Families who buy low-priced toys want a battery robot that puts on a small show by itself. At the flick of one switch it plays a tune, shuffles forward on its two feet and swings both arms. Its face and chest glow, and its hands throw separate coloured spots on the floor of a dim room. The robot should look lively throughout, with no moment in each beat when everything stands still.

Children will squeeze it, hold its limbs while it runs and force them by hand, and none of this may break it. The cells must be out of reach without a tool, nothing small may come loose when they are changed, and a cell put in backwards must do no harm. It is used indoors, on hard floors.

This is a cheap product, and cost comes before refinement. The maker is a toy company with its own toolroom, presses, decorating and hand-assembly lines. Its suppliers cover castings, pressings, turned and headed parts, springs, rubber, textiles, packaging, small motors, wiring and circuit boards.

| Subject | Target or limit |
|---|---|
| Volume | 200,000 a year |
| Height × width × depth, at any moment of the dance | at most 270 × 220 × 120 mm |
| Mass with cells | at most 500 g |
| Supply | three AA cells (IEC R6, up to 14.5 × 50.5 mm), 4.5 V, about 2 W |
| Rhythm | 50 to 75 full swings a minute |
| Travel | at least 25 mm/s forward |
| Press on the head (toy safety test) | 110 N |
| Pull on any limb, any direction | 90 N |
| Twist on a limb | 0.34 N m |
| Openings in which limbs move | admit no finger and no 5 mm rod |
| Standing | does not tip on a 10° slope |

## Design

## What the dance asks of the drive

At the 500 g limit the robot weighs 4.9 N. I allow an eighth of that as drag at the feet, 0.61 N. On a 75 mm leg that is 46 mN m at the hip. A raised arm of about 25 g needs some 10 mN m. These are small loads. The test loads, 90 N on a limb and 110 N on the head, size the structure.

## One motor, four limbs

| Choice | Taken | Alternative | Why it loses |
|---|---|---|---|
| Drive | one motor, one crankshaft | a motor for each limb | four motors and gear trains for a load that one carries |
| Feet | leg bar and parallel link, sole level | rigid leg and boot | at 9° a 74 mm sole lifts one end by 12 mm |
| Arms | upright links from the crank | arms pulled by the legs | all limbs would reverse at the same instant |
| Cells | side by side in the back | in the boots | leads would flex at hip and ankle on every beat |
| Hand domes | facets inside, round outside | facets outside, round inside | that makes diverging lenses, which blur the spots |

Two crank pins stand half a turn apart at 4 mm throw. Each runs in an upright slot of a leg bar, so the leg follows the pin's fore-and-aft travel. The arm link follows its up-and-down travel. The arms therefore move fastest while the legs reverse.

## From 8,000 rpm to a beat

A 130-size motor turns at about 8,000 rpm under load. Four meshes, 10:30, 10:32, 10:34 and 10:40 at module 0.5, give 130.6:1 and 61 rpm. Acetal and nylon gears alternate.

| Axis | Needed | Available |
|---|---|---|
| Hip | 46 mN m; over the shortest lever, 21 mm, 2.2 N at the pin; × 4 mm = 9 mN m at the crank | 1 mN m × 130.6 × 0.88⁴ = 78 mN m; I count on 70 |
| Shoulder | 10 mN m / 14.5 mm × 4 mm = 3 mN m at the crank | the same crank |

Even two legs and two arms together stay below 25 mN m.

A held limb would stall the motor against its gears, so the output gear drives the shaft through sprung face teeth. The spring gives 11 N, and 14 N as the teeth climb. With 55° flanks, 4.1 mm mean radius and friction of 0.2, they slip at 0.10 to 0.13 N m. The last mesh then sees 0.12 N m / 10 mm = 12 N.

## Legs that shuffle

The hip swings 9° each way, which moves the boot 24 mm. Bar and link hang on posts 19.5 mm apart fore and aft and end in trunnions in the sole. With all 90 N on the bar and in line with it, its trunnion bends at about 21 MPa. A pull on the boot's outer side adds to that, so the leg members are glass-filled nylon and not ABS.

Each member is 4 mm thick and runs in a 4.8 mm slot of its own in pelvis and boot. The slot's ends stop a leg forced past its stride.

Each boot has two 16 mm wheels with rubber tyres. They roll on the forward stroke; on the back stroke the axle floats until a ratchet tooth meets a lip. About 7.5 mm of each stroke is lost this way, so a crank turn gives 2 × (24.1 − 7.5) = 33 mm.

## Arms with stops

Each arm turns on a hollow 12 mm journal in two torso ribs, and the hand's leads pass through its 5.8 mm bore. The arm swings from 10° to 42° forward. A lug meets a torso rib 0.6° beyond each end, so there the rib takes the load and not the linkage. A 0.34 N m twist puts about 28 N on it at 12 mm radius.

A 90 N downward pull at 75 mm from the robot's middle puts 2.6 N m on the journal at its outer rib. Over 160 mm³ that is 16 MPa. An outward pull at mid-forearm, 41 mm below the axis, makes 3.7 N m and 23 MPa.

A pull forward or back bends the journal across its joint. Halves that were only screwed together could slide on each other, and the stress would rise from 16 to about 37 MPa, close to ABS's yield. So the arm's halves are solvent-welded. The screws hold them while the weld sets, and the arm can't be reopened. The stop twists the journal as well: 90 N × 41 mm / 320 mm³ = 12 MPa of shear, which with the 16 MPa comes to about 26 MPa. At the wrist, 56 mm below the axis, this sum and the outward pull each reach about 32 MPa.

## Light, sound and cells

Each hand dome has 126 flat facets inside a sphere of 19.5 mm radius. In polycarbonate each is a lens of 19.5 / 0.585 = 33 mm focus. The LED board's face stands 32 mm from the dome's tip, so each LED throws separate spots.

Held tight against their wall, the plus contacts end 0.65 mm behind plastic keepers. A cell's cap reaches them; the flat end of a reversed cell doesn't. Behind the keepers the contacts have 0.2 mm of play, which leaves 0.65 − 0.2 = 0.45 mm. With 0.7 mm of play a loose contact could meet the flat end, and the reversed cell would be charged and could burst. The cover's screw has a 1.9 mm waist in a 2.1 mm hole that its 2.6 mm thread can't slip through.

Leads are 26 AWG. The cells', motor's, lamps', hands' and speaker's pairs end in keyed plugs on the sound board, which sits on the gear case behind walls that keep leads off moving parts. Only the cells' pair crosses to the back shell. No lead enters a leg.

## What each piece is made of

At 200,000 a year moulds pay for themselves. Torso, helmet and arms part into front and back halves, with walls of about 1.2 mm and draft on the faces along the draw.

| Pieces | Material | Process |
|---|---|---|
| Torso, helmet, upper arms, boots, soles, battery cover | white ABS | injection moulding; a slide for each boot |
| Midriff and instep panels, shoulder pads, bezel, gear case and lid | black ABS | injection moulding |
| Forearms | smoked ABS | injection moulding |
| Visor, chest lens, hand domes | polycarbonate | injection moulding; polished dome cavity |
| Motor pinion, second and output gears, cranks, arm levers, ratchet wheels | acetal | injection moulding |
| First and third gears, clutch dog | PA6 | injection moulding |
| Leg bars, parallel links, arm links | PA6-GF30 | injection moulding; leg members gated at the hip so fibres run along them |
| Tyres | natural rubber | rubber moulding |
| Crankshaft | 23MnB4 | cold headed, grooved, hardened |
| Axles | C10C | cut from wire, chamfered, knurled |
| Cell contacts | DC01, nickel | stamped |
| Clutch and cell springs | spring steel | coiled |
| Sound and hand boards | FR4 | etched and populated |

Bought: motor, speaker, slide switch, two 5 mm LEDs, plugs and sockets, gear pins, E-clip, cells and 39 tapping screws.

## Putting it together

1. Build the clutch on the crankshaft. Load shaft, gears and motor into the case, close the lid and press on the second crank.
2. Pass bar and link up through each boot, then screw on the sole with its wheels.
3. Hang arm links and legs on the case.
4. Screw the case into the torso front and slide in the board. Solvent-weld and screw each arm's halves beforehand. Lay in arms and head; each arm's pin drops into its link's open claw.
5. Plug in, close the back with six screws, and add cells and cover.

For service those six screws open the torso. The loop in the cells' leads lets the back stand aside.

## Check against the brief

| Target | Verdict |
|---|---|
| Size | met: 239 high, 194 wide, about 103 deep with arm and boot at their extremes, within 270 × 220 × 120 mm |
| Mass | 370 g estimated, perhaps 425 g; to be weighed |
| Supply, 2 W | 4.5 V × 0.48 A = 2.2 W estimated; to be tested. Cells of 14.5 × 50.5 mm fit the 16 mm pitch and leave the spring 4.0 mm |
| Rhythm | 61 a minute; to be tested with the motor under load |
| Travel | 33 mm × 61 / 60 = 34 mm/s; to be tested on hard floors |
| Head press | to be tested; a 1.2 mm shelf and its brackets carry the neck |
| Limb pull | missed for an arm pulled forward or back by the wrist, 47 MPa at the stop lug; other pulls to be tested; see below |
| Twist | to be tested at the stops, and at mid-swing, where the arm link carries 0.34 N m / 14.5 mm = 23 N; boots to be twisted too |
| Openings | met at the legs' slots (4.8 mm against the 5 mm rod); missed between boot and pelvis, 76 − 65 = 11 mm apart at the leg's outer face; the shoulder rims to be gauged |
| Cells | met: tool needed, screw captive; reversed cell to be tested, though even a loose plus contact stays 0.45 mm behind the keepers |
| 10° slope | to be tested; see below |
| Lights, tune | spots to be tested in a dim room, tune and glow of face and chest with the populated board |
| Never still | met: arms and legs reverse a quarter turn apart |
| Limbs held or forced | to be tested, at the clutch, the stops, the crank pins and the arm links; the 1.2 mm shells to be squeezed |
| Cost | not costed; moulds, bought parts and hand assembly have to be priced before release |

Weak spots, of which the first must change; the others stay open until their sums are done and their tests passed:

- **Arm pulled forward or back.** The arm swings to its stop, where a pull square to it at mid-forearm puts 90 N × 41 mm / 12 mm = 308 N on the lug. At the lug's root, 6 mm further in, that makes 308 N × 6 mm / 54 mm³ = 34 MPa, close to ABS's yield, and leaves it no margin. Pulled at the wrist, 56 mm down, the lug takes 420 N and 47 MPa, which is past yield.
- **Boot pulled sideways, or down by its outer side.** The thin leg members lean on their slot walls. Their bending between boot and pelvis has to be worked out, and decides whether they must be thicker.
- **Facing uphill.** The boot rocks 2° back onto its heel skid. With the mass centre about 120 mm up, it may lie only some 2 mm behind the torso's parting plane. Its true place has to be calculated; if it is further back, the heel skid must move back too.
- **Clutch.** It guards the gears only. At the crank's dead centres the stops take the load. With both boots pushed the same way the crank pins do, at 90 N a boot up to 90 N × 75 mm / 21 mm = 320 N each. Both arms pulled the same way load their links instead, at mid-swing by up to 90 N × 56 mm / 14.5 mm, about 348 N each. Crank pins, lever pins and claws have yet to be worked out for these forces.
- **Stride.** Nearly a third of each stroke is lost before the wheels lock.

## Thin stop lugs, open boot tops

These two changes aren't in the model that follows yet, and each holds up its release:

- **Stop lugs.** Widen the lug's root, find it room to swing beside the torso's wall, and work out lug and rib for the 420 N.
- **Boot tops.** Raise the outer side until no 5 mm rod enters at any point of the stride, and work out the leg slots anew.

design.py (build123d, millimetres) builds the pieces and their assembly, and ends with product, the parts list, where each made piece names the folder of its shop programs. Its other words: bodies: what moves as one, the first standing still; joins: how the copies of a body hold; joints: a tree, each at 0 in the pose drawn; stops: copies that meet at the end of a range; loops: pins that close a linkage; couples: gears, screws, belts and cables; rolls: how it runs on the floor; cables: drawn only; order: each copy with the way it comes from, and how far; show: about six seconds of the product at work; set: formed after fitting; along: threaded on before the wire is fixed; yearly: how many are made in a year; spec: the ratings, loads, sizes and flows of such a product; drives: what moves each axis; tools: tool points with their payload. Part 1 of 3:

FILE: design.py
"""Light-up dancing toy robot: one motor shuffles both boots and swings both arms. It faces -y; +x is its left."""
import math
from bisect import bisect
from functools import cache
from itertools import accumulate

from build123d import *


WALL = 1.2
BLEND = 1.5  # on the armour's outer edges
GAP = 0.2  # between mouldings that only lie beside each other
CONE = 0.035  # the slope of a ring's faces where they lie along the draw
DRAFT = 0.01  # the slope of pivots
FRONT, BACK = -1, 1

# Sculpted bodies are rows of (height, half width, front y, back y)
CHEST = [(134, 49, -43, 24), (143, 51.5, -45.5, 25), (152, 52, -44.5, 25), (160, 51, -41, 25), (169, 48.5, -35, 23.5),
         (175, 44.5, -29, 21), (180, 40, -22, 17), (183.5, 34, -12, 10), (184.6, 22, -5, 4)]
WAIST = [(102, 34.6, -29.5, 22), (118, 40.4, -34, 23), (130, 44, -38, 23), (141, 45, -39.5, 22.5), (157, 45, -36, 22)]
BOWL = [(61.5, 6, -6, 4), (63.5, 16, -16, 10), (68, 23.5, -24, 15), (76, 32, -30.5, 19.5), (85, 36.5, -34, 22.5), (93, 38.5, -35, 24), (101, 37.5, -33.5, 23)]
BELT = [(63, 34, -31, 14), (68, 37, -34.5, 18), (76, 39.4, -37.5, 22), (86, 40.2, -39, 25.5), (93, 40.3, -38.4, 26), (97.5, 40.4, -37.3, 26), (102, 42.2, -37.8, 26.5),
        (106, 40.2, -34.8, 25.5), (110, 36.5, -30, 23.5)]
FULL = {FRONT: 3.4, BACK: 2.4}  # 2 is an ellipse, 4 nearly square
CHEST_FULL = 2.6
# Outlines seen from the front are the left half of their corners, (x, z) or (x, z, radius)
ARMOUR_EDGE = [(0, 139.5, 60), (28, 143.5, 60), (60, 157), (60, 195)]
BELT_TOP = 107
TRUNKS = [(9.5, 66, 3), (15, 78), (26, 92.5, 22), (52, 93.5), (52, BELT_TOP)]
YOKE = [(24, 173.6), (41, 169.5), (41, 174), (33, 181), (23.3, 181)]
YOKE_RIBS = [[(24.6, z + 0.9), (40.4, z - 2.9), (40.4, z - 1.9), (24.6, z + 1.9)] for z in (173, 175.2)]
YOKE_BUMPS, BUMP_W, BUMP_Z = (28.6, 31.6, 34.6), 2, 181.4  # ribs over the shoulder: x of each, their width, and where they begin
COLLAR = [(3.9, 171.6, 3), (16.5, 182.5), (20.6, 181.6), (6.6, 167.9, 4)]
ROPE, STRAND = [(0, 169.75, 2), (5.2, 169.75, 0), (17, 180.6, 6)], (1.5, 2.9, 1.3)  # its middle as (x, z, strands), the first's up to the next point and the last's from the one before; a strand's width, height and twist
PAULDRON = [(45.6, 133.5, 2), (52, 131, 3), (71.5, 165.5), (79.5, 170.5, 3), (83.5, 181, 3), (72, 186.5, 3), (38, 174), (38, 157), (45.6, 155)]
PAULDRON_BEVEL = [0, 2, 4, 4.5, 4, 0, 0, 0, 0]  # how far each corner moves inward over the depth
PAULDRON_X = 50
HOOD = [(129, 22, -11, 11), (137, 27, -20, 20), (147, 33, -24.5, 24), (160, 38, -23.5, 23), (170, 39, -19, 19), (178, 39, -14, 14), (184, 39, -9, 9), (189, 38, -3.5, 3.5)]
PAD_AT, PAD_SLOPE = (41, 172), 20  # the black shoulder pad's base, and its rise outward
PAD = [(-4, 4, -3, 3), (-1.5, 10.5, -8, 8), (4, 13, -11, 11), (12, 11.8, -11.2, 11.2), (21, 8.6, -9, 9), (29, 5, -5.8, 5.8), (33, 2.4, -3, 3)]
LENS_Z, BOSS_R, BOSS_Y = 142.5, 12.2, -50
SLATS = [[(15, 138.2), (45.3, 145.8), (45.3, 140.3), (15, 136)], [(15, 135), (45.3, 138.9), (45.3, 133.4), (14, 132.8)],
         [(13, 131.8), (50, 132), (50, 126), (12, 129.4)], [(11, 128.2), (50, 124.5), (50, 115), (27, 119.5)]]
BELLY_RIBS = [(5, 122), (15, 120), (24, 116)]  # (x, top z)
SIDE_SLATS, SIDE_SLATS_X = [(126, 132), (117, 124.5)], 37.5  # from and to z of the slats that run on behind the seam
PANEL, RELIEF, CHEST_RELIEF, RIB_RELIEF = 1.2, 0.8, 1, 1.6
WAIST_WINDOWS = [(-6.5, 6.5, 110, 126.5), *((hand * 17.5, hand * 26, 110, 138) for hand in (1, -1))]  # behind the midriff panel

# Helmet, about its own centre
HEAD_Y, HEAD_Z = -4, 208.5
BANDS = [(0, 17, 30.2), (21, 35, 28.2), (36.5, 50, 28.9), (53, 90, 30.5)]  # crest to ear: (from, to degrees, radius)
JAW = [(-35, 9, -13, 8), (-32.5, 14.5, -22, 12), (-28.5, 20.5, -25.6, 17), (-23.5, 25.6, -26.3, 22), (-18, 28.6, -26.4, 26.5), (-12.5, 30.6, -26.6, 30), (-6, 30.4, -26.3, 31)]
JAW_EDGE = [(40, -34.9), (40, -17.5), (28.8, -8.3), (25.5, -9), (21.5, -10.8), (13, -10)]
CHEEK = [(17, -26.5), (36, -20), (36, -15.8), (29, -10.2), (25.6, -10.8), (21, -12.9)]
CHIN, CHIN_RELIEF = [(5, -32.8, 4), (13.5, -27, 4), (21.5, -19.4, 1.5), (14, -17.6)], 1.8
WINDOW = [(0, 16.2, 28), (18.4, 11.6, 13), (21.8, -1.8, 4), (13.2, -8.6, 4), (11.8, -19.2, 2.5)]
BROW_Y, BROW_R = -6.8, 24.5  # a smaller ball, into which crest and bands run out round the visor
CHIN_BUTTON = (-26.2, 5, -29)  # z, radius, y of its face
VISOR = [(24.6, -21), (27, -2), (22.2, 18)]  # (radius about the upright axis, z)
FACE_Y = -13

# Arms, about the shoulder axis
SHOULDER_Z, BALL_X, BALL_R = 152, 60, 14.8
ARM_X, ARM_R, ELBOW_R, CUFF_Z = 75, 12, 13, -15
COLLAR_R, COLLAR_Z, WRIST_R, WRIST_Z, BARREL_MID = 13.2, -23.5, 20.6, -56, (19.2, -41)
FOREARM_PLATES = [[(-3, -27), (3, -27), (4.5, -52), (-4.5, -52)], [(6, -29), (9.5, -29), (12.5, -52), (7.5, -52)], [(-6, -29), (-9.5, -29), (-12.5, -52), (-7.5, -52)]]
SEAM_LUGS = [(-22.3, -18, 2.2, 0.4), (-53, -42, 4.2, 1.3)]  # from and to z, half width, and how far the barrel swells there
STUD_R, STUD_RISE = 1.9, 0.7
DOME_R, DOME_Z, DOME_WALL = 19.6, -63.5, 1.05  # the wall at the corners of its lenses

# Boots, about the middle of the sole
FOOT_X, SOLE_Z, SOLE_TOP = 29.5, 1, 7.5
SOLE, TOE_BAND = [(25.3, -45.5, 20), (25.3, 29, 14)], [(25.9, -46.1, 20.6), (25.9, -16)]
BUMPER_TOP, WELT_TOP, BUMPER_Y = 18.5, 14.5, -26
SHOE = [(6, 22.2, -42, 26.4), (14, 21.9, -41.6, 26), (20, 21.4, -40.6, 25.3), (25, 20.8, -38, 24.3), (30, 19.8, -32, 23), (34, 18.6, -24.5, 21.8),
        (38, 17, -20.5, 20.4), (44, 13.3, -16.2, 17.4), (51, 7, -10, 10)]
SHOE_FULL = 3.7
SHAFT = [(-11.5, -15, 6), (10.3, -15, 6), (10.3, 15.4, 7), (-11.5, 15.4, 7)]
SHAFT_Z, SHAFT_TOP = 42, 64.8
SHAFT_RIM = [(-9.3, -14.6, 3.2), (5.6, -14.6, 3.2), (5.6, 9.8, 3.2), (-9.3, 9.8, 3.2)]
SKID, SKID_Z = [(9, 24.6, 1), (9, 27.4, 1)], 0.4  # under the heel: it catches the robot when it rocks back
CUFF, CUFF_RELIEF = [(-18.2, -21.4, 5), (18.2, -21.4, 5), (22.4, 0, 20), (20.6, 22.9, 13), (-20.2, 22.9, 13), (-20.2, -6, 40)], 1.8  # seen from above
TOE_CAP, TOE_PLAN = [(13, 21.5, 2), (17.5, 28, 3), (17.5, 45)], [(16, -60), (16, -22.2, 3.5)]  # seen from the front and from above
GUSSET, GUSSET_TOP = [(17, -7), (20.4, -6, 0.8), (23.2, 0.5), (17, 0.5)], 37.3
ANKLE_AT, ANKLE_STEPS = (9, 31), [(13.5, 19.8), (10.5, 24.2)]  # (y, z); (radius, x of the face)
RINGS = [((9, 31.6), 8.4, 6.4, 25), ((9, 15.4), 7, 4.4, 26)]  # (centre, outer and inner radius, x of the face)

# Tapping screws as (thread, pilot, head), and what holds them
BIG, SMALL = (2.6, 2, 4.9), (2.2, 1.7, 4.2)
FLOOR, SOCKET, WELL_DRAFT, WASHER_HEAD = 1.5, 1.2, 0.9, 7
COVER_NECK, COVER_THREAD, COVER_HOLE = (1.9, 7), 5, 2.1  # the cover's screw is captive: its waist (across, long) runs in a hole that its thread can't pass
TORSO_SCREWS = [(hand * x, z, y) for x, z, y in ((31.5, 166, -20), (31.5, 127, -18), (8.5, 71, -15)) for hand in (1, -1)]  # (x, z, y of the joint)
HEAD_SCREWS = [(0, 21.5, -9), (17, -19.5, -8), (-17, -19.5, -8)]
ARM_SCREWS = [(58, 7, -2), (75, -8.5, 0)]
WRIST_SCREWS = [(17.2, -44, 0), (-17.2, -44, 0)]
BOOT_SCREWS = [(12.3, -6.5, 27), (-12.3, -6.5, 27)]  # (x, y, z of the joint)
PANEL_SCREWS = [(12, 124, -28.5), (-12, 124, -28.5)]
VISOR_SCREWS = [(0, 10), (0, -13)]
TOE_SCREW = (0, -27, 24.5)

# Drive, as (y, z) of each axis and x along it, with plain greased bores
CRANK, THROW = (-3, 88), 4
MODULE, PINION, WHEELS, SHIFT, BACKLASH = 0.5, 10, (30, 32, 34, 40), 0.3, 0.05
TRAIN_LEAN = (90, 90, 110, 110)  # degrees from each wheel's axis to its pinion's
GEAR_X, GEAR_FACE, PINION_FACES, PIN_D, PIN_L, AXLE_L = (13.2, 9.7, 6.1, -0.9), 2.5, (4.4, 4.1, 4.1, 7.7), 2, 16, 12
GEAR_PIN_X = (1.2, -0.3, -4.7)
MOTOR_X, MOTOR_PINION_X, MOTOR_TAGS, MOTOR_RPM = 8.7, 3.4, (3.5, 9.2, -22.5), 8000  # tags: from the middle, up, and along the can
PRESS, LEAD_IN = 0.05, 0.3  # how much smaller a pressed bore is than its shaft; its chamfer
SHAFT_D, SHAFT_AF, SHAFT_END, COLLAR_X, SHAFT_COLLAR_R, OUTPUT_FACE = 4.6, 4, 17.2, (9.6, 10.8), 3.2, 3.5
CLIP_GROOVE, CLIP_D, CLIP_T = 3.2, 7, 0.6  # E-clip DIN 6799
DOG_R, DOG_L, DOG_TEETH, DOG_RISE, DOG_FLANK = 5.5, 6.5, 6, 0.8, 55
DOG_X = GEAR_X[3] - DOG_RISE
CLUTCH_SPRING = dict(wire=0.7, outer=6.2, active_coils=4, free_length=10, fitted_length=COLLAR_X[0] - GEAR_X[3] - OUTPUT_FACE)
CRANK_X, CRANK_HUB, ECCENTRIC, CRANK_PIN = (11, 18.55, 22.05, 26.2), 8, 12, 6.4  # x where hub, eccentric and pin begin and end; their diameters
GATE_FLAT = 0.6  # a flat on the eccentric keeps the gate's stub clear of the link's ring
CASE_X, CASE_WALL, BEARING_L, CASE_PAD, PAD_Z, ROOF_Z = 17, 1.4, 3, 0.7, (95, 138), 138.8  # both sides are thicker inside, behind the posts
CASE = [(-22.8, 75.5, 10), (9.8, 75.5, 11.5), (9.8, 104, 20), (3.2, 141.3, 0.8), (8.8, 142.6, 0.8), (8.8, 160, 2), (-22.8, 160, 2)]
CASE_SCREWS, EAR = [(11.2, 94.5), (6.5, 131), (-24.2, 104)], 6.5
DECK, DECK_X = [(-8.8, 98.2, 1), (-4.9, 98.2, 1), (-9.3, 110.6, 2), (-9.3, 121.2, 1), (-12.8, 121.2, 1), (-12.8, 109.8, 2)], -6  # the case's floor is raised under the gear pins
FIN_T, FIN_SCREW = 2.2, (11.2, 155)
STEADY_X, STEADY_Z = (13, 20), {FRONT: 88, BACK: 100.5}  # the ribs that cradle the case
# Each leg is a bar and a parallel link, 19.5 apart with the body's weight between them. Each runs in slots of its own, too narrow for a finger or a 5 mm rod.
HIPS, LEG, POST_D, END_PLAY, TRUNNION_D = [(3.5, 113), (-16, 100.3)], 75, 5.4, 0.3, 4.4
BLADES_X, SLOT_PLAY = [(22.3, 26.3), (28.3, 32.3)], 0.4
PELVIS_SLOTS, BOOT_SLOTS, DIVIDER_TOP = [(-14.9, 10), (-16, 7.5)], [(-12.4, 7.6), (-13.2, 8.4)], 80  # from and to y: their ends stop a leg just past its stride
BAR = [(-0.6, 115), (-9.9, 97, 10), (-9.9, 81, 6), (-7.4, 76, 10), (-7.4, 57, 30), (0.2, 36.8), (7, 38.6), (2.6, 57, 30), (2.6, 76, 10), (3.9, 81, 10), (3.9, 98, 20), (7.8, 111.8)]
LINK = [(-20, 98.5), (-6.2, 70, 25), (-6.2, 51, 14), (-19.2, 27), (-12.9, 23.5), (1.6, 48, 20), (0.9, 66, 30), (2.6, 74, 14), (-12.1, 102.2)]
EYE_R, HEEL_R = 4.6, 3.7
TRUNNIONS_X, TOWER_X = [(-10.5, 10.5), (-5.8, 7.4)], (7.6, 9.5)  # in the left boot
POST_RIBS = [(3.5, 103, 109, 117, 125), (-17.1, 86, 96.5, 104, 115)]  # y, and z where each rises from the case, is full, and falls again
# An arm link rides on its eccentric and on a guide pin of the case; the lever's pin drops into its claw.
ROD_X, ROD, ROD_W, GUIDE, GUIDE_D = (18.7, 22.05), 64.1, 6.4, (-12.6, 139.5), 3.2
SHAFT_RELIEF = (4.6, 0.8)  # wide, deep: a groove in the link's face where it passes the end of the motor's shaft
CLAW = [(-8.5, -6.5, 3), (-8.5, 6.6, 3), (5.8, 6.6, 1), (5.8, -6.5, 1)]
LEVER, LEVER_PHASE, LEVER_X, LEVER_PIN, LEVER_BORE = 14.5, 30, (22.3, 25.3, 35), 5, 6.6  # the bore passes the hand's plug
JOURNAL_R, HEX_R, HEX_DRAFT, WIRE_BORE, BALL_FACE = 6, 5.7, 0.55, 5.8, 48.2
BEARINGS_X = [(37, 38.6), (45.2, 47.7)]
STOP_LUG, STOP_X, STOP_Z, STOP_T, OVERRUN = [(4.3, 4), (2.5, 14, 0.8)], (39.2, 44.6), {FRONT: 12, BACK: 6.9}, 2.4, 0.6  # a forced arm meets a rib so many degrees past its swing
WHEELS_Y, TYRE_R, DRUM_R, WHEEL_HALF, RATCHET, FLOAT = (-29, 16), 8, 6.5, 3.4, (10, 6, 7.3), 1.2  # ratchet: teeth, root and tip radius
FORK_X, LIP_X, LIP_GAP = (3.6, 5.4), 1, 0.3
WHEEL_GATE, GATE_WELL_D, GATE_WELL_DEPTH = (3.6, 0), 2, 0.6  # a dimple in the wheel's web keeps the gate's stub clear of the fork

# Electrics
CELL_PITCH, CELL_Y, CELL_L = 16, 19.6, 50.3  # three IEC R6 (AA) cells, 14.5 x 50.5 at most
PLATE, PIP, PIP_D = 0.4, 1, 2  # the lowest cap of IEC R6, 1.0, reaches a pip past the keepers; a cell's flat end doesn't
CELL_SPRING = dict(wire=0.5, outer=5.1, active_coils=3, free_length=8, fitted_length=4.2)
BAY_X, BAY_Z, BAY_FLOOR, BAY_TOP, PACK_Y = 23.45, 116, 12.2, 27.4, 29
BAY_END = BAY_Z + CELL_L + CELL_SPRING["fitted_length"] + 2 * PLATE + PIP
COVER_Z, COVER_SCREW_Z, COVER_TABS = 105.5, 109.6, (-CELL_PITCH / 2, CELL_PITCH / 2)
SWITCH_Z, SWITCH_Y, SWITCH_HOLES, SWITCH_PINS, SWITCH_TRAVEL = 95.2, 22.5, 19, 4, 3
BOARD_SIZE, BOARD_AT, BOARD_T, BOARD_CORNER, RAIL = (33.4, 25.4), (-4.7, 143.4), 1.2, 1.5, 1.1  # (width, depth), (y, z): it slides into rails on top of the gear case
HAND_BOARD_R, HAND_BOARD_T, HAND_BOARD_Z = 18, 0.8, -50
SPEAKER_R, SPEAKER_Y = 14, 19.5
LEAD_D, LEAD_BEND, LEAD_GRIP, CLIP_Y = 1, 3.2, 0.9, 8.2  # the slots that grip a lead squeeze its insulation
LEAD_CLIPS = [(7, 128), (7, 150), (13, 164.5)]  # (x, z) of the forks on the back that grip the cells' leads
NECK, NECK_RIB_TOP, SHELF_Z = (7.5, 6.5), -27, 167.9
LENS_FLOOR, LENS_R, BEZEL_R, LAMP_D = -45.6, 6, 9.2, 5
# Contacts, about a cell's axis: they stand behind keepers, and their tabs go through the bay's floor and are bent over
CONTACT_HALF, CONTACT_FOOT, CONTACT_TOP, TAB_W, TAB_L, TAB_BEND = 7.3, BAY_FLOOR - CELL_Y, BAY_TOP - CELL_Y - 0.3, 3, 4.6, 0.3
LOBE = [(CONTACT_HALF, 4, 1), (3.8, CONTACT_TOP, 1), (-3.8, CONTACT_TOP, 1), (-CONTACT_HALF, 4, 1)]
BRIDGE = dict(half=CELL_PITCH / 2 + CONTACT_HALF, pips=(-CELL_PITCH / 2, CELL_PITCH / 2), tabs=(-6, 6), fold=90, hole=0,
              top=[*((x + CELL_PITCH / 2, *rest) for x, *rest in LOBE[:3]), (0, 3.5, 1), *((x - CELL_PITCH / 2, *rest) for x, *rest in LOBE[1:])])
TERMINAL = dict(half=CONTACT_HALF, pips=(0,), tabs=(3,), fold=60, hole=0.9, top=LOBE)  # its tab is the solder tag
TAG_HOLE = 1.3  # from the tag's end
# Keyed two-way plugs as (pitch, width, depth, height of the socket, height with the plug), and their places on the board
PH, ZH = (2, 5.9, 4.5, 6, 8), (1.5, 4.5, 3.5, 4.5, 5.7)  # JST PH 2 A and ZH 1 A
SOCKETS = {"battery": (PH, (5.4, 9.2)), "motor": (PH, (-5.4, 9.2)), "left hand": (ZH, (12, 9.2)), "right hand": (ZH, (-12, 9.2)),
           "speaker": (ZH, (-5.8, 3.8)), "face": (ZH, (0, 3.8)), "chest": (ZH, (5.8, 3.8))}
WIRE_HOLE, WIRE_PITCH = 0.75, 3.7
HAND_PADS = (0, -11)


# ---------------------------------------------------------------- shapes that many pieces use

def spot(axis, u, v, w):
    """The point at w along the axis and (u, v) across it."""
    return Vector({"x": (w, u, v), "y": (u, w, v), "z": (u, v, w)}[axis])


def polar(radius, degrees, at=(0, 0)):
    return at[0] + radius * math.cos(math.radians(degrees)), at[1] + radius * math.sin(math.radians(degrees))


def flipped(half):
    return [(-u, *rest) for u, *rest in reversed(half)]


def whole(half):
    """A symmetric outline from its half."""
    return half + [p for p in flipped(half) if abs(p[0]) > 1e-6]


def oblong(u0, u1, v0, v1, radius=0):
    return [(u0, v0, radius), (u1, v0, radius), (u1, v1, radius), (u0, v1, radius)]


def outline(corners, axis, w, inset=0.0):
    """A wire of lines and corner arcs across the axis at w, drawn in by inset."""
    points = [complex(*c[:2]) for c in corners]
    hand = math.copysign(1, sum((a.conjugate() * b).imag for a, b in zip(points, points[1:] + points[:1])))
    turns = []
    for k, p in enumerate(points):
        a, b = p - points[k - 1], points[(k + 1) % len(points)] - p
        a, b = a / abs(a), b / abs(b)
        bend = math.atan2((b / a).imag, (b / a).real)
        across = 1j * (a + b) / abs(a + b)
        p += across * hand * inset / math.cos(bend / 2)
        if len(corners[k]) > 2 and corners[k][2]:
            radius = max(corners[k][2] - inset * hand * math.copysign(1, bend), 0.3)
            run = radius * math.tan(abs(bend) / 2)
            turn = [p - a * run, p + across * math.copysign(radius / math.cos(bend / 2) - radius, bend), p + b * run]
        else:
            turn = [p]
        turns.append([spot(axis, q.real, q.imag, w) for q in turn])
    edges = []
    for turn, following in zip(turns, turns[1:] + turns[:1]):
        edges += [Edge.make_three_point_arc(*turn)] if len(turn) > 1 else []
        edges.append(Edge.make_line(turn[-1], following[0]))
    return Wire(edges)


def prism(corners, axis, start, end, draft=0.0, inset=0.0):
    """The outline, true at start, narrowing by the draft on its way to end."""
    first = outline(corners, axis, start, inset)
    if not draft:
        return Solid.extrude(Face(first), spot(axis, 0, 0, end - start))
    return Solid.make_loft([first, outline(corners, axis, end, inset + abs(end - start) * math.tan(math.radians(draft)))], ruled=True)


def turned(profile, axis, at=(0, 0)):
    """A body of revolution from (radius, place along the axis)."""
    section = Wire.make_polygon([spot(axis, at[0] + 0.6 * r, at[1] + 0.8 * r, w) for r, w in profile])
    return Solid.revolve(Face(section), 360, Axis(spot(axis, *at, 0), spot(axis, 0, 0, 1)))


def post(axis, at, tip, root, d, draft=0.6):
    """A round post or core pin, d across at its tip and wider toward its root."""
    return turned([(0, tip), (d / 2, tip), (d / 2 + abs(root - tip) * math.tan(math.radians(draft)), root), (0, root)], axis, at)


def rib(axis, u0, u1, v0, v1, tip, root, draft=0.6):
    """A wall or block, true at its tip and thicker toward its root."""
    return prism(oblong(u0, u1, v0, v1), axis, tip, root, -draft)


def pair(shape):
    return [shape, shape.mirror(Plane.YZ)]


def boss(axis, at, tip, root, screw):
    return post(axis, at, tip, root, 2.1 * screw[0])


def pilot(axis, at, mouth, bottom, screw):
    """The cored hole for a tapping screw, true 3 mm from its mouth."""
    return post(axis, at, bottom, mouth, screw[1] - 2 * (abs(bottom - mouth) - 3) * math.tan(math.radians(0.55)), 0.55)


def well(axis, at, joint, out, screw, inset=0.0):
    """The tube that sinks a screw's head from out down to the joint, and fits over its boss."""
    way = math.copysign(1, out - joint)
    tip = joint + way * (FLOOR / 2 if inset else -SOCKET)
    return post(axis, at, tip, out, screw[2] + 2.8 - 2 * inset, WELL_DRAFT)


def well_bore(axis, at, joint, out, screw):
    way, socket, hole, head = math.copysign(1, out - joint), 1.05 * screw[0] + 0.12, screw[0] / 2 + 0.15, screw[2] / 2 + 0.3
    steps = [(0, -SOCKET - 0.1), (socket + 0.25, -SOCKET - 0.1), (socket, -SOCKET + 0.4), (socket, 0), (hole, 0), (hole, FLOOR), (head, FLOOR),
             (head + abs(out - joint) * math.tan(math.radians(WELL_DRAFT)), abs(out - joint)), (0, abs(out - joint))]
    return turned([(r, joint + way * w) for r, w in steps], axis, at)


def wells_past(screws, screw):
    """What of a back half's wells stands across y = 0."""
    return [well("y", (x, z), y, 10, screw) & prism(oblong(x - 9, x + 9, z - 9, z + 9), "y", 0, -60) for x, z, y in screws]


def smooth(rows, count=240):
    """Many rows on curves that pass through the given ones and never overshoot them."""
    steps = [math.hypot(b[0] - a[0], max(abs(v - u) for u, v in zip(a[1:], b[1:]))) for a, b in zip(rows, rows[1:])]
    rates = [[(v - u) / h for u, v in zip(a, b)] for a, b, h in zip(rows, rows[1:], steps)]
    slopes = [rates[0], *([2 * p * q / (p + q) if p * q > 0 else 0 for p, q in zip(a, b)] for a, b in zip(rates, rates[1:])), rates[-1]]
    run, out = [0, *accumulate(steps)], []
    for i in range(count + 1):
        k = min(bisect(run, s := run[-1] * i / count) - 1, len(steps) - 1)
        t, h = (s - run[k]) / steps[k], steps[k]
        out.append([(1 + 2 * t) * (1 - t) ** 2 * a + t * (1 - t) ** 2 * h * p + t * t * (3 - 2 * t) * b + t * t * (t - 1) * h * q
                    for a, b, p, q in zip(rows[k], rows[k + 1], slopes[k], slopes[k + 1])])
    return out


def stations(rows, inset, count=14):
    """Evenly spaced rows of the body that lies inset inside the given one (outside, if negative)."""
    fine = [(z, half, -front, back) for z, half, front, back in smooth(rows)]
    if inset:
        low, high, pick = fine[0][0], fine[-1][0], min if inset > 0 else max
        trim = inset if inset > 0 else inset / 2
        levels = [low + trim + (r[0] - low) * (high - low - 2 * trim) / (high - low) for r in fine]
        near = [[(r, math.copysign(math.sqrt(inset ** 2 - (r[0] - z) ** 2), inset)) for r in fine if abs(r[0] - z) < abs(inset)] for z in levels]
        fine = [(z, *(max(pick(r[i] - reach for r, reach in rs), 1) for i in (1, 2, 3))) for z, rs in zip(levels, near)]
    run = [0, *accumulate(math.hypot(b[0] - a[0], max(abs(v - u) for u, v in zip(a[1:], b[1:]))) for a, b in zip(fine, fine[1:]))]
    picks = [(min(bisect(run, s := run[-1] * i / (count - 1)) - 1, len(run) - 2), s) for i in range(count)]
    return [[u + (v - u) * (s - run[k]) / (run[k + 1] - run[k]) for u, v in zip(fine[k], fine[k + 1])] for k, s in picks]


def quadrant(half, depth, full, count, lean=0.0):
    """Evenly spaced (x, y) on a quarter of a full ellipse, from its side to its nose."""
    fine = [((half - lean * (rise := math.sin(t) ** (2 / full))) * math.cos(t) ** (2 / full), depth * rise) for t in (k * math.pi / 200 for k in range(100))] + [(0, depth)]
    run = [0, *accumulate(math.dist(a, b) for a, b in zip(fine, fine[1:]))]
    picks = [(min(bisect(run, s := run[-1] * i / count) - 1, 99), s) for i in range(count + 1)]
    return [[u + (v - u) * (s - run[k]) / (run[k + 1] - run[k]) for u, v in zip(fine[k], fine[k + 1])] for k, s in picks], run[-1] / count


def half_body(rows, side, full, inset=0.0, past=1.0):
    """The front or back of a sculpted body, with draft from y = 0, and reaching past that plane."""
    wires = []
    for z, half, front, back in stations(rows, inset):
        depth = (back if side > 0 else front) + past
        lean = min(0.035 * depth, half / 3)
        points, step = quadrant(half, depth, full, 6, lean)
        points = [Vector(x, side * (y - past), z) for x, y in whole(points)]
        ways = [Vector(-lean, way * side * depth, 0).normalized() * step for way in (1, -1)]
        wires.append(Wire([Edge.make_spline(points, ways, parameters=list(range(13)), scale=False), Edge.make_line(points[-1], points[0])]))
    return Solid.make_loft(wires)


def round_body(rows, full, inset=0.0):
    """A sculpted body in one, for a piece that is drawn along z."""
    wires = []
    for z, half, front, back in stations(rows, inset, 16):
        quarter, _ = quadrant(half, (front + back) / 2, full, 6)
        side = quarter[::-1] + [(x, -y) for x, y in quarter[1:]]
        ring = [Vector(x, y + (back - front) / 2, z) for x, y in whole(side)]
        wires.append(Wire([Edge.make_spline(ring, periodic=True, parameters=list(range(len(ring) + 1)))]))
    return Solid.make_loft(wires)


def half_of(shape, side):
    """What lies on that side of y = 0."""
    return shape & prism(oblong(-300, 300, -300, 300), "y", 0, side * 300)


# ---------------------------------------------------------------- the skin: inset 0 is the outside, WALL the room within

def blended(plate, side, top=200):
    """An armour plate with the edges of its curved face rounded, up to a height."""
    plate = plate.solid()
    face = max((f for f in plate.faces() if f.geom_type == GeomType.BSPLINE and f.area > 1000), key=lambda f: side * f.center().Y)
    return plate.fillet(BLEND, [edge for edge in face.edges() if side * (middle := edge.position_at(0.5)).Y > 0 and middle.Z < top])


def pauldron(side, inset, hand):
    nose = [(x - bevel, *rest) for (x, *rest), bevel in zip(PAULDRON, PAULDRON_BEVEL)]
    plate = Solid.make_loft([outline(PAULDRON, "y", -side * 1.2, inset), outline(nose, "y", side * 26, inset + 0.5)], ruled=True)
    hood = Pos(PAULDRON_X, 0, 0) * half_body(HOOD, side, 2.5, inset) & plate
    hood = hood if inset else blended(hood, side)
    return hood if hand > 0 else hood.mirror(Plane.YZ)


def lens_boss(inset):
    face = LENS_FLOOR + inset if inset else BOSS_Y
    return turned([(0, face), (BOSS_R - 0.8 - inset, face), (BOSS_R - inset, face + 0.8), (BOSS_R + 1.2 - inset, -28), (0, -28)], "y", (0, LENS_Z))


def backpack(inset):
    """The raised frame of the battery bay, and the switch's pad under it."""
    frames = oblong(-BAY_X - 4.2, BAY_X + 4.2, COVER_Z - 1.8, BAY_END + 5.5, 3), oblong(-14.6, 14.6, SWITCH_Z - 6, SWITCH_Z + 6, 3)
    return [prism(frame, "y", PACK_Y - inset, 8, -1.5, inset) for frame in frames]


@cache
def torso(side, inset=0.0):
    """Chest, shoulder armour, waist, belt and pelvis. The front of the waist stands back for the midriff panel."""
    chest = half_body(CHEST, side, CHEST_FULL, inset) & prism(whole(ARMOUR_EDGE), "y", -side * 2, side * 50, 1, inset)
    waist = half_body(WAIST, side, FULL[side], inset + (PANEL + GAP) * (side == FRONT))
    belt = half_body(BELT, side, FULL[side], inset) & prism(whole(TRUNKS), "y", -side * 2, side * 42, 1, inset)
    if not inset:
        chest, belt = blended(chest, side, ARMOUR_EDGE[2][1]), blended(belt, side)
    body = chest + waist + belt + half_body(BOWL, side, FULL[side] - 0.3, inset) + [pauldron(side, inset, hand) for hand in (1, -1)]
    return body + (lens_boss(inset) if side == FRONT else backpack(inset))


def pad(inset=0.0):
    """The shoulder pad, lying along x on z = 0."""
    return half_body(PAD, BACK, 2.3, inset, max(inset, 0) / 2 + 0.01).transform_shape(Plane((0, 0, 0), (0, 1, 0), (1, 0, 0)).reverse_transform)


def pad_place(hand):
    return Rot(0, 0, 90 - 90 * hand) * Pos(PAD_AT[0], 0, PAD_AT[1]) * Rot(0, -PAD_SLOPE, 0)


def skull(inset):
    """The helmet's ball, with crest, bands and ear plates."""
    shift, bands = math.degrees(inset / 45), [list(b) for b in BANDS]
    for inner, outer in zip(bands, bands[1:]):
        way = 1 if outer[2] > inner[2] else -1
        inner[1], outer[0] = inner[1] + way * shift, outer[0] + way * shift
    spans = [(-b, -a, r) for a, b, r in bands[:0:-1]] + [(-bands[0][1], *bands[0][1:])] + bands[1:]
    arcs = [[Vector((p := polar(r - inset, t))[1], 0, -p[0]) for t in (a, (a + b) / 2, b)] for a, b, r in spans]
    edges = [Edge.make_three_point_arc(*arc) for arc in arcs] + [Edge.make_line(a[-1], b[0]) for a, b in zip(arcs, arcs[1:] + arcs[:1])]
    return Solid.revolve(Face(Wire(edges)), 360, Axis.X) & prism(oblong(-40, 40, -40, 40), "z", -20 + inset, 40)


@cache
def helmet(side, inset=0.0):
    jaw = half_body(JAW, side, 2.1, inset) & prism(whole(JAW_EDGE), "y", -side * 2, side * 35, 1, inset)
    ball = skull(inset) & prism(oblong(-40, 40, -40, 40), "y", -side, side * 40)
    if side == BACK:
        return ball + jaw
    face = prism(whole(WINDOW), "y", FACE_Y + inset, -35, -0.7, -inset)
    brow = Solid.make_sphere(BROW_R - inset, Plane((0, BROW_Y, 0), (0, 1, 0), (1, 0, 0))) & prism(oblong(-40, 40, inset - 15, 40), "y", -10, -40)
    z, radius, y = CHIN_BUTTON
    button = turned([(0, y + inset), (radius - 0.8 - inset / 2, y + inset), (radius - inset, y + 0.8 + inset), (radius + 0.6 - inset, -18), (0, -18)], "y", (0, z))
    return (ball + brow - face) + (jaw - face) + button


def visor_barrel(inset):
    low, mid, high = (Vector(0, r - inset, z) for r, z in VISOR)
    rest = Wire.make_polygon([high, (0, 0, high.Z), (0, 0, low.Z), low], close=False)
    return Solid.revolve(Face(Wire([Edge.make_three_point_arc(low, mid, high), *rest.edges()])), 360, Axis.Z)


@cache
def upper_arm(inset=0.0):
    """Journal, shoulder ball, elbow and stub of the left arm."""
    ball = Solid.make_sphere(BALL_R - inset, Plane((BALL_X, 0, 0), (0, 0.6, 0.8), (1, 0, 0)))
    if inset:  # the ball's wall thickens toward the journal, to bear a pull on the hand
        ball &= Solid.make_sphere(BALL_R - inset, Plane((BALL_X + 2.5 * inset, 0, 0), (0, 0.6, 0.8), (1, 0, 0)))
    face = BALL_FACE - 0.2 + 2.5 * inset
    ball &= turned([(0, face), (20, face + 20 * CONE), (20, 90), (0, 90)], "x")
    tube = Face(Wire.make_circle(ARM_R - inset, Plane((ARM_X, 0, CUFF_Z), (0.6, 0.8, 0), (0, 0, 1))))
    elbow = Solid.revolve(tube, 80, Axis((ARM_X - ELBOW_R, 0, CUFF_Z), (0, -1, 0)))
    elbow &= turned([(0, CUFF_Z + 0.1 + inset - 10 * CONE), (40, CUFF_Z + 0.1 + inset + 30 * CONE), (40, 20), (0, 20)], "z", (ARM_X, 0))
    stub = post("z", (ARM_X, 0), COLLAR_Z - 1.5 - inset, CUFF_Z + 3, 2 * (ARM_R - 1.8 - inset), 0)
    hub, bearing = LEVER_X[2] + 0.2, BEARINGS_X[0][0] - 0.2
    if inset:
        return ball + elbow + stub + post("x", (0, 0), LEVER_X[1] - 1, 53, WIRE_BORE + 2 * (WALL - inset), 0)
    journal = turned([(0, hub - 4 * CONE), (JOURNAL_R + 2.4, hub + 4 * CONE), (JOURNAL_R + 2.4, bearing - 0.6), (JOURNAL_R + 1.8, bearing - 2 * CONE), (JOURNAL_R, bearing), (JOURNAL_R, 53), (0, 53)], "x")
    x0, x1 = STOP_X
    lug = prism(whole(STOP_LUG), "x", x0 - 1, x1 + 1) & prism([(x0, 0), (x0 + 0.2, -6), (x1 - 0.2, -6), (x1, 0), (x1 - 0.2, 6), (x0 + 0.2, 6)], "z", 0, 20)
    return ball + elbow + stub + journal + lug + prism([polar(HEX_R, 30 + 60 * k) for k in range(6)], "x", LEVER_X[1] + 0.1, hub + 0.5, -HEX_DRAFT)


def barrel(inset=0.0):
    """The forearm about its own axis."""
    top, mid, low = ((r - inset, 0, z) for r, z in ((COLLAR_R + 0.8, COLLAR_Z - inset), BARREL_MID, (WRIST_R, WRIST_Z)))
    bore, reach = COLLAR_R - 2 * inset, max(inset, 0)
    rest = [low, (low[0], 0, WRIST_Z - 4 * reach - 0.1), (0, 0, WRIST_Z - 4 * reach - 0.1), (0, 0, CUFF_Z + reach + 10 * CONE), (bore, 0, CUFF_Z + reach + (10 - bore) * CONE), (bore, 0, top[2] + 0.4), top]
    section = Wire([Edge.make_three_point_arc(top, mid, low), *Wire.make_polygon(rest, close=False).edges()])
    return Solid.revolve(Face(section), 360, Axis.Z)


def facets(radius, around=14, latitudes=(0, 20, 39, 57, 74)):
    """A half ball of triangles, hanging from z = 0."""
    rings = [[Vector(*polar(polar(radius, down)[0], 360 * (k + row / 2) / around), -polar(radius, down)[1]) for k in range(around)] for row, down in enumerate(latitudes)]
    corners = [rings[0], *([rings[-1][k - 1], rings[-1][k], Vector(0, 0, -radius)] for k in range(around))]
    for upper, lower in zip(rings, rings[1:]):
        corners += [c for k in range(around) for c in ([upper[k - 1], upper[k], lower[k - 1]], [lower[k - 1], lower[k], upper[k]])]
    return Solid(Shell([Face(Wire.make_polygon(c)) for c in corners]))


@cache
def shoe(inset=0.0):
    return round_body(SHOE, SHOE_FULL, inset)


def ankle_lug(radius, face, inset):
    y, z = ANKLE_AT
    arch = [(y - radius - 0.8, 12 - 2 * inset), (y + radius + 0.4, 12 - 2 * inset), (y + radius - 0.5, z + radius, radius - 1), (y - radius + 0.3, z + radius, radius - 1)]
    lug = (prism(arch, "x", 10, 30, 2, inset) & prism(oblong(0, face, -40, 40), "z", 4, 50, 1.5, inset)).solid()
    return lug if inset else lug.fillet(1, lug.faces().sort_by(Axis.X)[-1].edges().sort_by(Axis.Z)[1:])


def toe_cap_edge(inset):
    return prism(whole(TOE_CAP), "y", -10, -50, 0, inset) & prism(whole(TOE_PLAN), "z", 10, 50, 0, inset)


@cache
def boot(inset=0.0):
    """The left boot: bumper, shoe with the instep panel's recess, cuff, shaft and ankle lug."""
    step = [(-60, 0), (40, 0), (40, WELT_TOP), (BUMPER_Y + 4, WELT_TOP, 3), (BUMPER_Y, BUMPER_TOP, 3), (-60, BUMPER_TOP)]
    bumper = prism(whole(SOLE), "z", 5, 20, 2, inset + 0.3) & prism(step, "x", -30, 30, 0, inset)
    shaft = Solid.make_loft([outline(SHAFT, "z", SHAFT_Z - 2 * inset, inset), outline(SHAFT_RIM, "z", SHAFT_TOP - inset, inset)], ruled=True)
    if not inset:
        crosswise = lambda edge: edge.geom_type == GeomType.LINE and edge.length > 30 and abs(edge.center().X) < 1
        bumper = bumper.solid().fillet(BLEND, [edge for edge in bumper.edges() if edge.bounding_box().min.Z > WELT_TOP - 0.5 and not crosswise(edge)])
        shaft = shaft.fillet(BLEND, shaft.faces().sort_by(Axis.Z)[-1].edges())
    vamp = shoe(inset - RELIEF) - (toe_cap_edge(-0.1 - inset) - shoe(inset))
    cuff = shoe(inset - CUFF_RELIEF) & prism(CUFF, "z", 20, 55, 1, inset)
    return vamp + cuff + bumper + shaft + [ankle_lug(r, face, inset) for r, face in ANKLE_STEPS]


# ---------------------------------------------------------------- torso

def torso_openings(side, more=0.0):
    """Ways for the head, the shoulder pads, the arms and the legs."""
    head = Pos(0, HEAD_Y, HEAD_Z) * half_body(JAW, side, 2.1, (-RELIEF if side == FRONT else 0) - 0.3 - more, 1 - HEAD_Y if side == FRONT else 1)
    socket = Solid.make_sphere(BALL_R + 0.4 + more, Plane((BALL_X, 0, SHOULDER_Z), (0, -0.6 * side, 0.8), (1, 0, 0))) & prism(oblong(-20, 20, 130, 175), "x", BALL_FACE - 0.2 - more, 80)
    bore = post("x", (0, SHOULDER_Z), BEARINGS_X[0][0] - 1, BALL_FACE + 1, 2 * (JOURNAL_R + more) + 0.3, 0)
    slots = [prism(oblong(x0 - SLOT_PLAY, x1 + SLOT_PLAY, 60, 88), "y", -side, ends[side == BACK] + side * more, 0.5, -more) for (x0, x1), ends in zip(BLADES_X, PELVIS_SLOTS)]
    return [head, *pair(pad_place(1) * pad(-0.15 - more)), *pair(socket + bore), *(one for slot in slots for one in pair(slot))]


def stop_sweep():
    """The room that the lug on an arm's journal moves in."""
    (root, low), (tip, high, _) = STOP_LUG
    ends = [(FRONT, min(SWINGS) - OVERRUN), (BACK, max(SWINGS) + OVERRUN)]
    flanks = [[(Rot(-swing, 0, 0) * Pos(0, side * (root + (tip - root) * t), low + (high - low) * t)).position for t in (-0.3, 1.4)] for side, swing in ends]
    return prism([(p.Y, SHOULDER_Z + p.Z) for p in flanks[0] + flanks[1][::-1]], "x", 30, 50)


def case_face(x, y):
    """Where a face of the gear case that lies at y beside the lid has come to at x, by its draft."""
    return y - math.copysign(max(CASE_X - x, 0) * math.tan(math.radians(0.5)), y)


def steady(side, hand):
    """A rib that bears on the gear case's front or back, with a lug beside the case."""
    (x0, x1), z, wide = STEADY_X, STEADY_Z[side], CASE_X + CASE_WALL + 0.1
    y = case_face(hand * CASE_X, CASE[side == BACK][0]) + side * 0.05
    plan = [(x0 - 0.6, y + side * 30), (x0, y), (wide, y), (wide, y - side * 1.3), (wide + 0.7, y - side * 2.2), (x1, y - side * 2.2), (x1 + 0.6, y + side * 30)]
    return prism([(hand * x, y) for x, y in plan], "z", z - 2, z + 2) & rib("y", -30, 30, z - 0.6, z + 0.6, y - side * 3, side * 50)


def torso_ribs(side):
    """Boxed shoulder bearings with the arms' stops, pad ledges, the neck's shelf, the gear case's cradle and the walls between the leg slots."""
    root, stop = side * 50, SHOULDER_Z + STOP_Z[side]
    (a, b), (c, d) = BEARINGS_X
    ribs = [rib("y", a, b, SHOULDER_Z - 9, stop + 2.4, -side * 2, root), rib("y", c, d, SHOULDER_Z - 9, 180, -side * 2, root), rib("y", 64, 65.3, 172, 183, -side * 2, root),
            rib("y", a + 0.8, c + 0.8, SHOULDER_Z - 8.2, SHOULDER_Z - 7, -side * 2, root), rib("y", a + 0.8, c + 0.8, stop - STOP_T / 2, stop + STOP_T / 2, -side * 2, root) - stop_sweep(),
            rib("y", BLADES_X[0][1] + SLOT_PLAY, BLADES_X[1][0] - SLOT_PLAY, 60, DIVIDER_TOP, -side, root, 0.5)]
    if side == FRONT:  # brackets lead the shelf's load down to the gear case's screws
        x, z = FIN_SCREW
        ribs += [rib("y", x - 0.6, x + 0.6, z - 1, 182, -side * 2, root) - rib("y", 0, 20, z - 5, CASE[-1][1] + 3.5, CASE[0][0] - 0.6, -side * 3)]
    half = 15 if side == FRONT else NECK[0] + 3.3
    shelf = rib("y", -half, half, SHELF_Z - 0.62, SHELF_Z + 0.62, -side * 2, root) - rib("y", -NECK[0] - GAP, NECK[0] + GAP, 160, 175, HEAD_Y + side * (NECK[1] + GAP), -side * 3)
    return [r for one in ribs for r in pair(one)] + [shelf, steady(side, 1), steady(side, -1)]


def fin_face(x, side):
    """y of the wall that the gear case is screwed on by."""
    return case_face(x, CASE[0][0]) + FIN_T * (side == BACK)


def rope():
    """The strands of the collar, seen from the front."""
    (wide, high, twist), strands = STRAND, []
    path = [complex(x, z) for x, z, _ in ROPE]
    for a, b, count in ((path[0], path[1], ROPE[0][2]), (path[1], path[2], ROPE[2][2])):
        along = (b - a) / abs(b - a)
        for k in range(count):
            middle = a + (b - a) * (k + 0.65) / (count + 0.3)
            corners = [middle + along * complex(u * wide / 2 + v * twist / 2, v * high / 2) for u, v in ((-1, -1), (1, -1), (1, 1), (-1, 1))]
            strands.append([(p.real, p.imag) for p in corners])
    return strands


def yoke_bumps(side):
    return [prism(oblong(hand * x - BUMP_W / 2, hand * x + BUMP_W / 2, BUMP_Z, 190), "y", -side * 2, side * 30, 1) for x in YOKE_BUMPS for hand in (1, -1)]


def make_torso_front():
    fin_bosses = [(hand * FIN_SCREW[0], FIN_SCREW[1], fin_face(hand * FIN_SCREW[0], FRONT)) for hand in (1, -1)]
    with BuildPart() as room:
        add(torso(FRONT, WALL))
        add([*torso_ribs(FRONT), *(boss("y", (x, z), y, -50, BIG) for x, z, y in TORSO_SCREWS + fin_bosses)], mode=Mode.SUBTRACT)
        add([post("y", (x, z), y + FLOOR, -45, 7.4) for x, z, y in PANEL_SCREWS], mode=Mode.SUBTRACT)
        add(turned([(0, -50), (BEZEL_R + 1.2, -50), (BEZEL_R + 1.1, LENS_FLOOR + 1.8), (3.9, LENS_FLOOR + 1.8), (3.8, LENS_FLOOR + 4.2), (0, LENS_FLOOR + 4.2)], "y", (0, LENS_Z)), mode=Mode.SUBTRACT)
    with BuildPart() as shell:
        add(torso(FRONT))
        plates = [prism(c, "y", -12, -50, 1) for c in (YOKE, flipped(YOKE), whole(COLLAR))]
        add(half_body(CHEST, FRONT, CHEST_FULL, -CHEST_RELIEF) & Compound(plates + yoke_bumps(FRONT)))
        ribs = [prism(c, "y", -12, -40, 0.5) for one in YOKE_RIBS + rope() for c in (one, flipped(one))]
        add(half_body(CHEST, FRONT, CHEST_FULL, -RIB_RELIEF) & Compound(ribs))
        add(room.part, mode=Mode.SUBTRACT)
        split(bisect_by=Plane.XZ, keep=Keep.TOP)
        add([*torso_openings(FRONT), *(prism(oblong(*window, 2), "y", -15, -45) for window in WAIST_WINDOWS)], mode=Mode.SUBTRACT)
        add([pilot("y", (x, z), y, y - deep, BIG) for (x, z, y), deep in zip(TORSO_SCREWS + fin_bosses, (9.5, 9.5, 9, 9, 18, 18, 18, 18))], mode=Mode.SUBTRACT)
        add([post("y", (x, z), y, -45, 2.1 * SMALL[0] + 0.3) + post("y", (x, z), y + 3, y, SMALL[0] + 0.3, 0) for x, z, y in PANEL_SCREWS], mode=Mode.SUBTRACT)
        add(post("y", (0, LENS_Z), LENS_FLOOR, BOSS_Y - 1, 2 * BEZEL_R + 0.2) + post("y", (0, LENS_Z), LENS_FLOOR + 5, LENS_FLOOR, LAMP_D + 0.1, 0), mode=Mode.SUBTRACT)
    return shell.part


def bay(inset=0.0):
    """The cells' room; a negative inset gives its walls."""
    return prism(oblong(-BAY_X, BAY_X, BAY_Z, BAY_END), "y", BAY_FLOOR + inset, PACK_Y + 1, -0.5, inset)


def tab_slots():
    return [prism(oblong(x - 2.7, x + 2.7, BAY_END - 1, BAY_END + 2), "y", BAY_TOP - 1.4, PACK_Y + 1) for x in COVER_TABS]


def contact_places():
    """The two bridges, then the plus and the minus terminal."""
    low, high = (lambda x: Pos(x, CELL_Y, BAY_Z)), (lambda x: Pos(x, CELL_Y, BAY_END) * Rot(0, 180, 0))
    return [(BRIDGE, low(CELL_PITCH / 2)), (BRIDGE, high(-CELL_PITCH / 2)), (TERMINAL, low(-CELL_PITCH)), (TERMINAL, high(CELL_PITCH))]


def tag_slots():
    """The contacts' tabs pass through the bay's floor."""
    return [place * prism(oblong(x - TAB_W / 2 - 0.3, x + TAB_W / 2 + 0.3, 0, 1), "y", CONTACT_FOOT - 2, CONTACT_FOOT) for kind, place in contact_places() for x in kind["tabs"]]


def lead_clip(x, z):
    """A fork on the bay's floor whose slot grips the cells' leads."""
    floor, half = BAY_FLOOR - WALL, LEAD_GRIP / 2
    slot = whole([(half, floor), (half, CLIP_Y + 0.6), (half + 0.5, CLIP_Y)])
    return rib("y", x - 2.2, x + 2.2, z - 0.7, z + 0.7, CLIP_Y, floor + 0.5) - prism([(x + u, y) for u, y in slot], "z", z - 2, z + 2)

def make_torso_back():
    switch_bosses = [(hand * SWITCH_HOLES / 2, SWITCH_Z) for hand in (1, -1)]
    cover_screw_tip = PACK_Y - COVER_NECK[1] - COVER_THREAD
    slats = [prism(oblong(hand * SIDE_SLATS_X, hand * 50, *span), "y", -0.5, 25, 0.6) for span in SIDE_SLATS for hand in (1, -1)]
    with BuildPart() as room:
        add(torso(BACK, WALL))
        add([bay(-WALL), rib("y", -BAY_X - 3, BAY_X + 3, COVER_Z - 1.2, BAY_END + 3.2, BAY_TOP - WALL, PACK_Y + 1)], mode=Mode.SUBTRACT)
        add([*torso_ribs(BACK), *(well("y", (x, z), y, 40, BIG) for x, z, y in TORSO_SCREWS)], mode=Mode.SUBTRACT)
        add([boss("y", at, SWITCH_Y + 0.5, 35, SMALL) for at in switch_bosses] + [lead_clip(*at) for at in LEAD_CLIPS], mode=Mode.SUBTRACT)
        add(boss("y", (0, COVER_SCREW_Z), cover_screw_tip - 0.3, PACK_Y, BIG), mode=Mode.SUBTRACT)
        # two ribs keep the sound board in its rails
        add(pair(rib("y", 13.6, 14.8, BOARD_AT[1] - 1.5, BOARD_AT[1] + 2.7, BOARD_AT[0] + BOARD_SIZE[1] / 2 + GAP, BAY_FLOOR - 0.5)), mode=Mode.SUBTRACT)
        add([prism(oblong(x - 2.7, x + 2.7, BAY_END + 2, BAY_END + 3.9), "y", BAY_TOP - 3, PACK_Y - WALL) for x in COVER_TABS])
    with BuildPart() as shell:
        add(torso(BACK))
        add([half_body(WAIST, BACK, FULL[BACK], -RELIEF) & Compound(slats), half_body(CHEST, BACK, CHEST_FULL, -CHEST_RELIEF) & Compound(yoke_bumps(BACK))])
        add(room.part, mode=Mode.SUBTRACT)
        split(bisect_by=Plane.XZ, keep=Keep.BOTTOM)
        add(wells_past(TORSO_SCREWS, BIG))
        add(torso_openings(BACK), mode=Mode.SUBTRACT)
        add([well_bore("y", (x, z), y, 40, BIG) for x, z, y in TORSO_SCREWS], mode=Mode.SUBTRACT)
        add([bay(), prism(oblong(-BAY_X - 2, BAY_X + 2, COVER_Z - 3, BAY_END + 2, 1), "y", BAY_TOP, PACK_Y + 1), *tab_slots()], mode=Mode.SUBTRACT)
        # dividers between the cells, and keepers in front of the contacts' edges
        for x, z0, z1 in ((-CELL_PITCH / 2, BAY_Z - 0.5, BAY_END - 1.5), (CELL_PITCH / 2, BAY_Z + 1.5, BAY_END + 0.5)):
            add(rib("y", x - 0.45, x + 0.45, z0, z1, BAY_FLOOR + 9, BAY_FLOOR - 0.5))
        for z0, z1 in ((BAY_Z + PLATE + GAP, BAY_Z + 2.05), (BAY_END - 2.05, BAY_END - PLATE - GAP)):
            add([rib("y", hand * x0, hand * x1, z0, z1, BAY_FLOOR + 9, BAY_FLOOR - 0.5, 0.5) for x0, x1 in ((5.7, 10.3), (21.6, BAY_X + 0.5)) for hand in (1, -1)])
        add(tag_slots(), mode=Mode.SUBTRACT)
        add(prism(oblong(-3.4, 3.4, SWITCH_Z - 1.9, SWITCH_Z + 1.9, 0.5), "y", SWITCH_Y + 1, PACK_Y + 1), mode=Mode.SUBTRACT)
        add([pilot("y", at, SWITCH_Y, SWITCH_Y + 5.55, SMALL) for at in switch_bosses], mode=Mode.SUBTRACT)
        # undone, the cover's screw stands with its thread in a counterbore
        seat = PACK_Y - COVER_NECK[1]
        add([post("y", (0, COVER_SCREW_Z), seat, BAY_TOP, BIG[0] + 0.6), pilot("y", (0, COVER_SCREW_Z), seat, cover_screw_tip - 1, BIG)], mode=Mode.SUBTRACT)
    return shell.part


def make_battery_cover():
    with BuildPart() as cover:
        add(prism(oblong(-BAY_X - 1.85, BAY_X + 1.85, COVER_Z, BAY_END + 1.85, 1), "y", BAY_TOP, PACK_Y))
        add([prism(oblong(x - 2.5, x + 2.5, BAY_END - 0.8, BAY_END + 3.6), "y", BAY_TOP - 1.2, BAY_TOP) for x in COVER_TABS])
        add([prism(oblong(-14, 14, z - 1.5, z + 1.5, 1.2), "y", PACK_Y, PACK_Y + 0.5, 20) for z in range(124, 166, 8)])
        add(prism(oblong(-BAY_X + 1, BAY_X - 1, BAY_Z + 3, BAY_END - 3, 2), "y", BAY_TOP, PACK_Y - WALL, 20), mode=Mode.SUBTRACT)
        guard = BIG[2] / 2 + 0.3
        add(turned([(guard, PACK_Y), (guard + 1.3, PACK_Y), (guard + 1, PACK_Y + 1.6), (guard + 0.1, PACK_Y + 1.6)], "y", (0, COVER_SCREW_Z)))
        add(post("y", (0, COVER_SCREW_Z), BAY_TOP, PACK_Y, COVER_HOLE, 0), mode=Mode.SUBTRACT)
    return cover.part


def panel_surround(more=0.0):
    """What bounds the midriff panel: chest armour, belt, lens boss and shoulder journals."""
    return [prism(whole(ARMOUR_EDGE), "y", 2, -51, 1, -GAP - more), prism(oblong(-60, 60, 90, BELT_TOP), "y", 2, -51, 1, -GAP - more),
            post("y", (0, LENS_Z), BOSS_Y, 1, 2 * (BOSS_R + GAP + more), 3.2), post("x", (0, SHOULDER_Z), -55, 55, 2 * (JOURNAL_R + more) + 1, 0)]


def make_midriff_panel():
    slats = [prism(c, "y", 0.5, -45, 0.6) for slat in SLATS for c in (slat, flipped(slat))]
    slats += [prism(oblong(hand * x - 1.6, hand * x + 1.6, 108.5, top), "y", -15, -45, 0.6) for x, top in BELLY_RIBS for hand in (1, -1)]
    with BuildPart() as room:
        add(half_body(WAIST, FRONT, FULL[FRONT], PANEL))
        add([boss("y", (x, z), y, -45, SMALL) for x, z, y in PANEL_SCREWS], mode=Mode.SUBTRACT)
    with BuildPart() as panel:
        add(half_body(WAIST, FRONT, FULL[FRONT]))
        add(half_body(WAIST, FRONT, FULL[FRONT], -RELIEF) & Compound(slats))
        add(room.part, mode=Mode.SUBTRACT)
        split(bisect_by=Plane.XZ, keep=Keep.TOP)
        add(panel_surround(), mode=Mode.SUBTRACT)
        add([pilot("y", (x, z), y, y - 5.8, SMALL) for x, z, y in PANEL_SCREWS], mode=Mode.SUBTRACT)
    return panel.part


def make_shoulder_pad():
    with BuildPart() as cap:
        add(pad())
        add(pad(1.3), mode=Mode.SUBTRACT)
    return cap.part


def make_chest_bezel():
    with BuildPart() as bezel:
        with BuildSketch(Plane.XZ):
            Polygon((BEZEL_R - 1.3, 0), (BEZEL_R, 0), (BEZEL_R - 0.05, 4), (LENS_R + 0.15, 3.5), (LENS_R + 0.15, 2.4), (BEZEL_R - 1.35, 2.4), align=None)
        revolve()
    return bezel.part


def make_chest_lens():
    rim, foot = 2.35, BEZEL_R - 1.5
    with BuildPart() as lens:
        with BuildSketch(Plane.XZ):
            with BuildLine():
                Polyline((0.5, 5.6), (0, 5.6), (0, 6.8), (0.5, 6.8))
                RadiusArc((0.5, 6.8), (LENS_R, 3.4), 7)
                Polyline((LENS_R, 3.4), (LENS_R, rim), (foot - 0.05, rim), (foot, 0), (foot - 1.3, 0), (foot - 1.4, rim - 1.2), (LENS_R - 1.2, rim - 1.2), (LENS_R - 1.25, 3))
                RadiusArc((LENS_R - 1.25, 3), (0.5, 5.6), -5.8)
            make_face()
        revolve()
    return lens.part


# ---------------------------------------------------------------- head

def neck(side, inset=0.0):
    """A square neck with a flange above and below the torso's shelf."""
    shelf, (half, depth) = SHELF_Z - HEAD_Z, NECK
    tube = prism(oblong(-half, half, shelf - 2.4 - 2 * inset, JAW[0][0] + 4 + inset), "y", -side, side * (depth - inset), 0.6, inset)
    return tube if inset else tube + [prism(oblong(-half - 2.5, half + 2.5, z, z + 1.7), "y", -side, side * (depth + 2), 0.6) for z in (shelf - 2.55, shelf + 0.85)]


def neck_ribs(side):
    """The neck's sides run on up into the jaw, and carry a press on the head past its flat floor."""
    return pair(rib("y", NECK[0] - WALL - 0.2, NECK[0] - 0.3, -50, NECK_RIB_TOP, -side * 2, side * 35, 0.55))


def make_helmet_front():
    with BuildPart() as room:
        add([helmet(FRONT, WALL), neck(FRONT, WALL)])
        add([*neck_ribs(FRONT), *(boss("y", (x, z), y, -35, BIG) for x, z, y in HEAD_SCREWS)], mode=Mode.SUBTRACT)
    with BuildPart() as shell:
        add([helmet(FRONT), neck(FRONT)])
        add(half_body(JAW, FRONT, 2.1, -RELIEF) & Compound([prism(c, "y", 0.5, -35, 1) for c in (CHEEK, flipped(CHEEK))]))
        add((half_body(JAW, FRONT, 2.1, -CHIN_RELIEF) & prism(whole(CHIN), "y", -15, -30, 12)) - prism(whole(WINDOW), "y", FACE_Y, -35, -0.7, -0.1))
        add(room.part, mode=Mode.SUBTRACT)
        split(bisect_by=Plane.XZ, keep=Keep.TOP)
        add([pilot("y", (x, z), y, y - 9.5, BIG) for x, z, y in HEAD_SCREWS], mode=Mode.SUBTRACT)
        add([post("y", at, FACE_Y - 1, FACE_Y + 2, d, 0) for at, d in [((0, 0), LAMP_D + 0.1)] + [(at, SMALL[0] + 0.3) for at in VISOR_SCREWS]], mode=Mode.SUBTRACT)
    return shell.part


def grille():
    return [post("y", at, 22, 33, 1.8, 0) for at in [(0, 0)] + [polar(4, 30 + 60 * k) for k in range(6)] + [polar(7.4, 60 * k) for k in range(6)]]
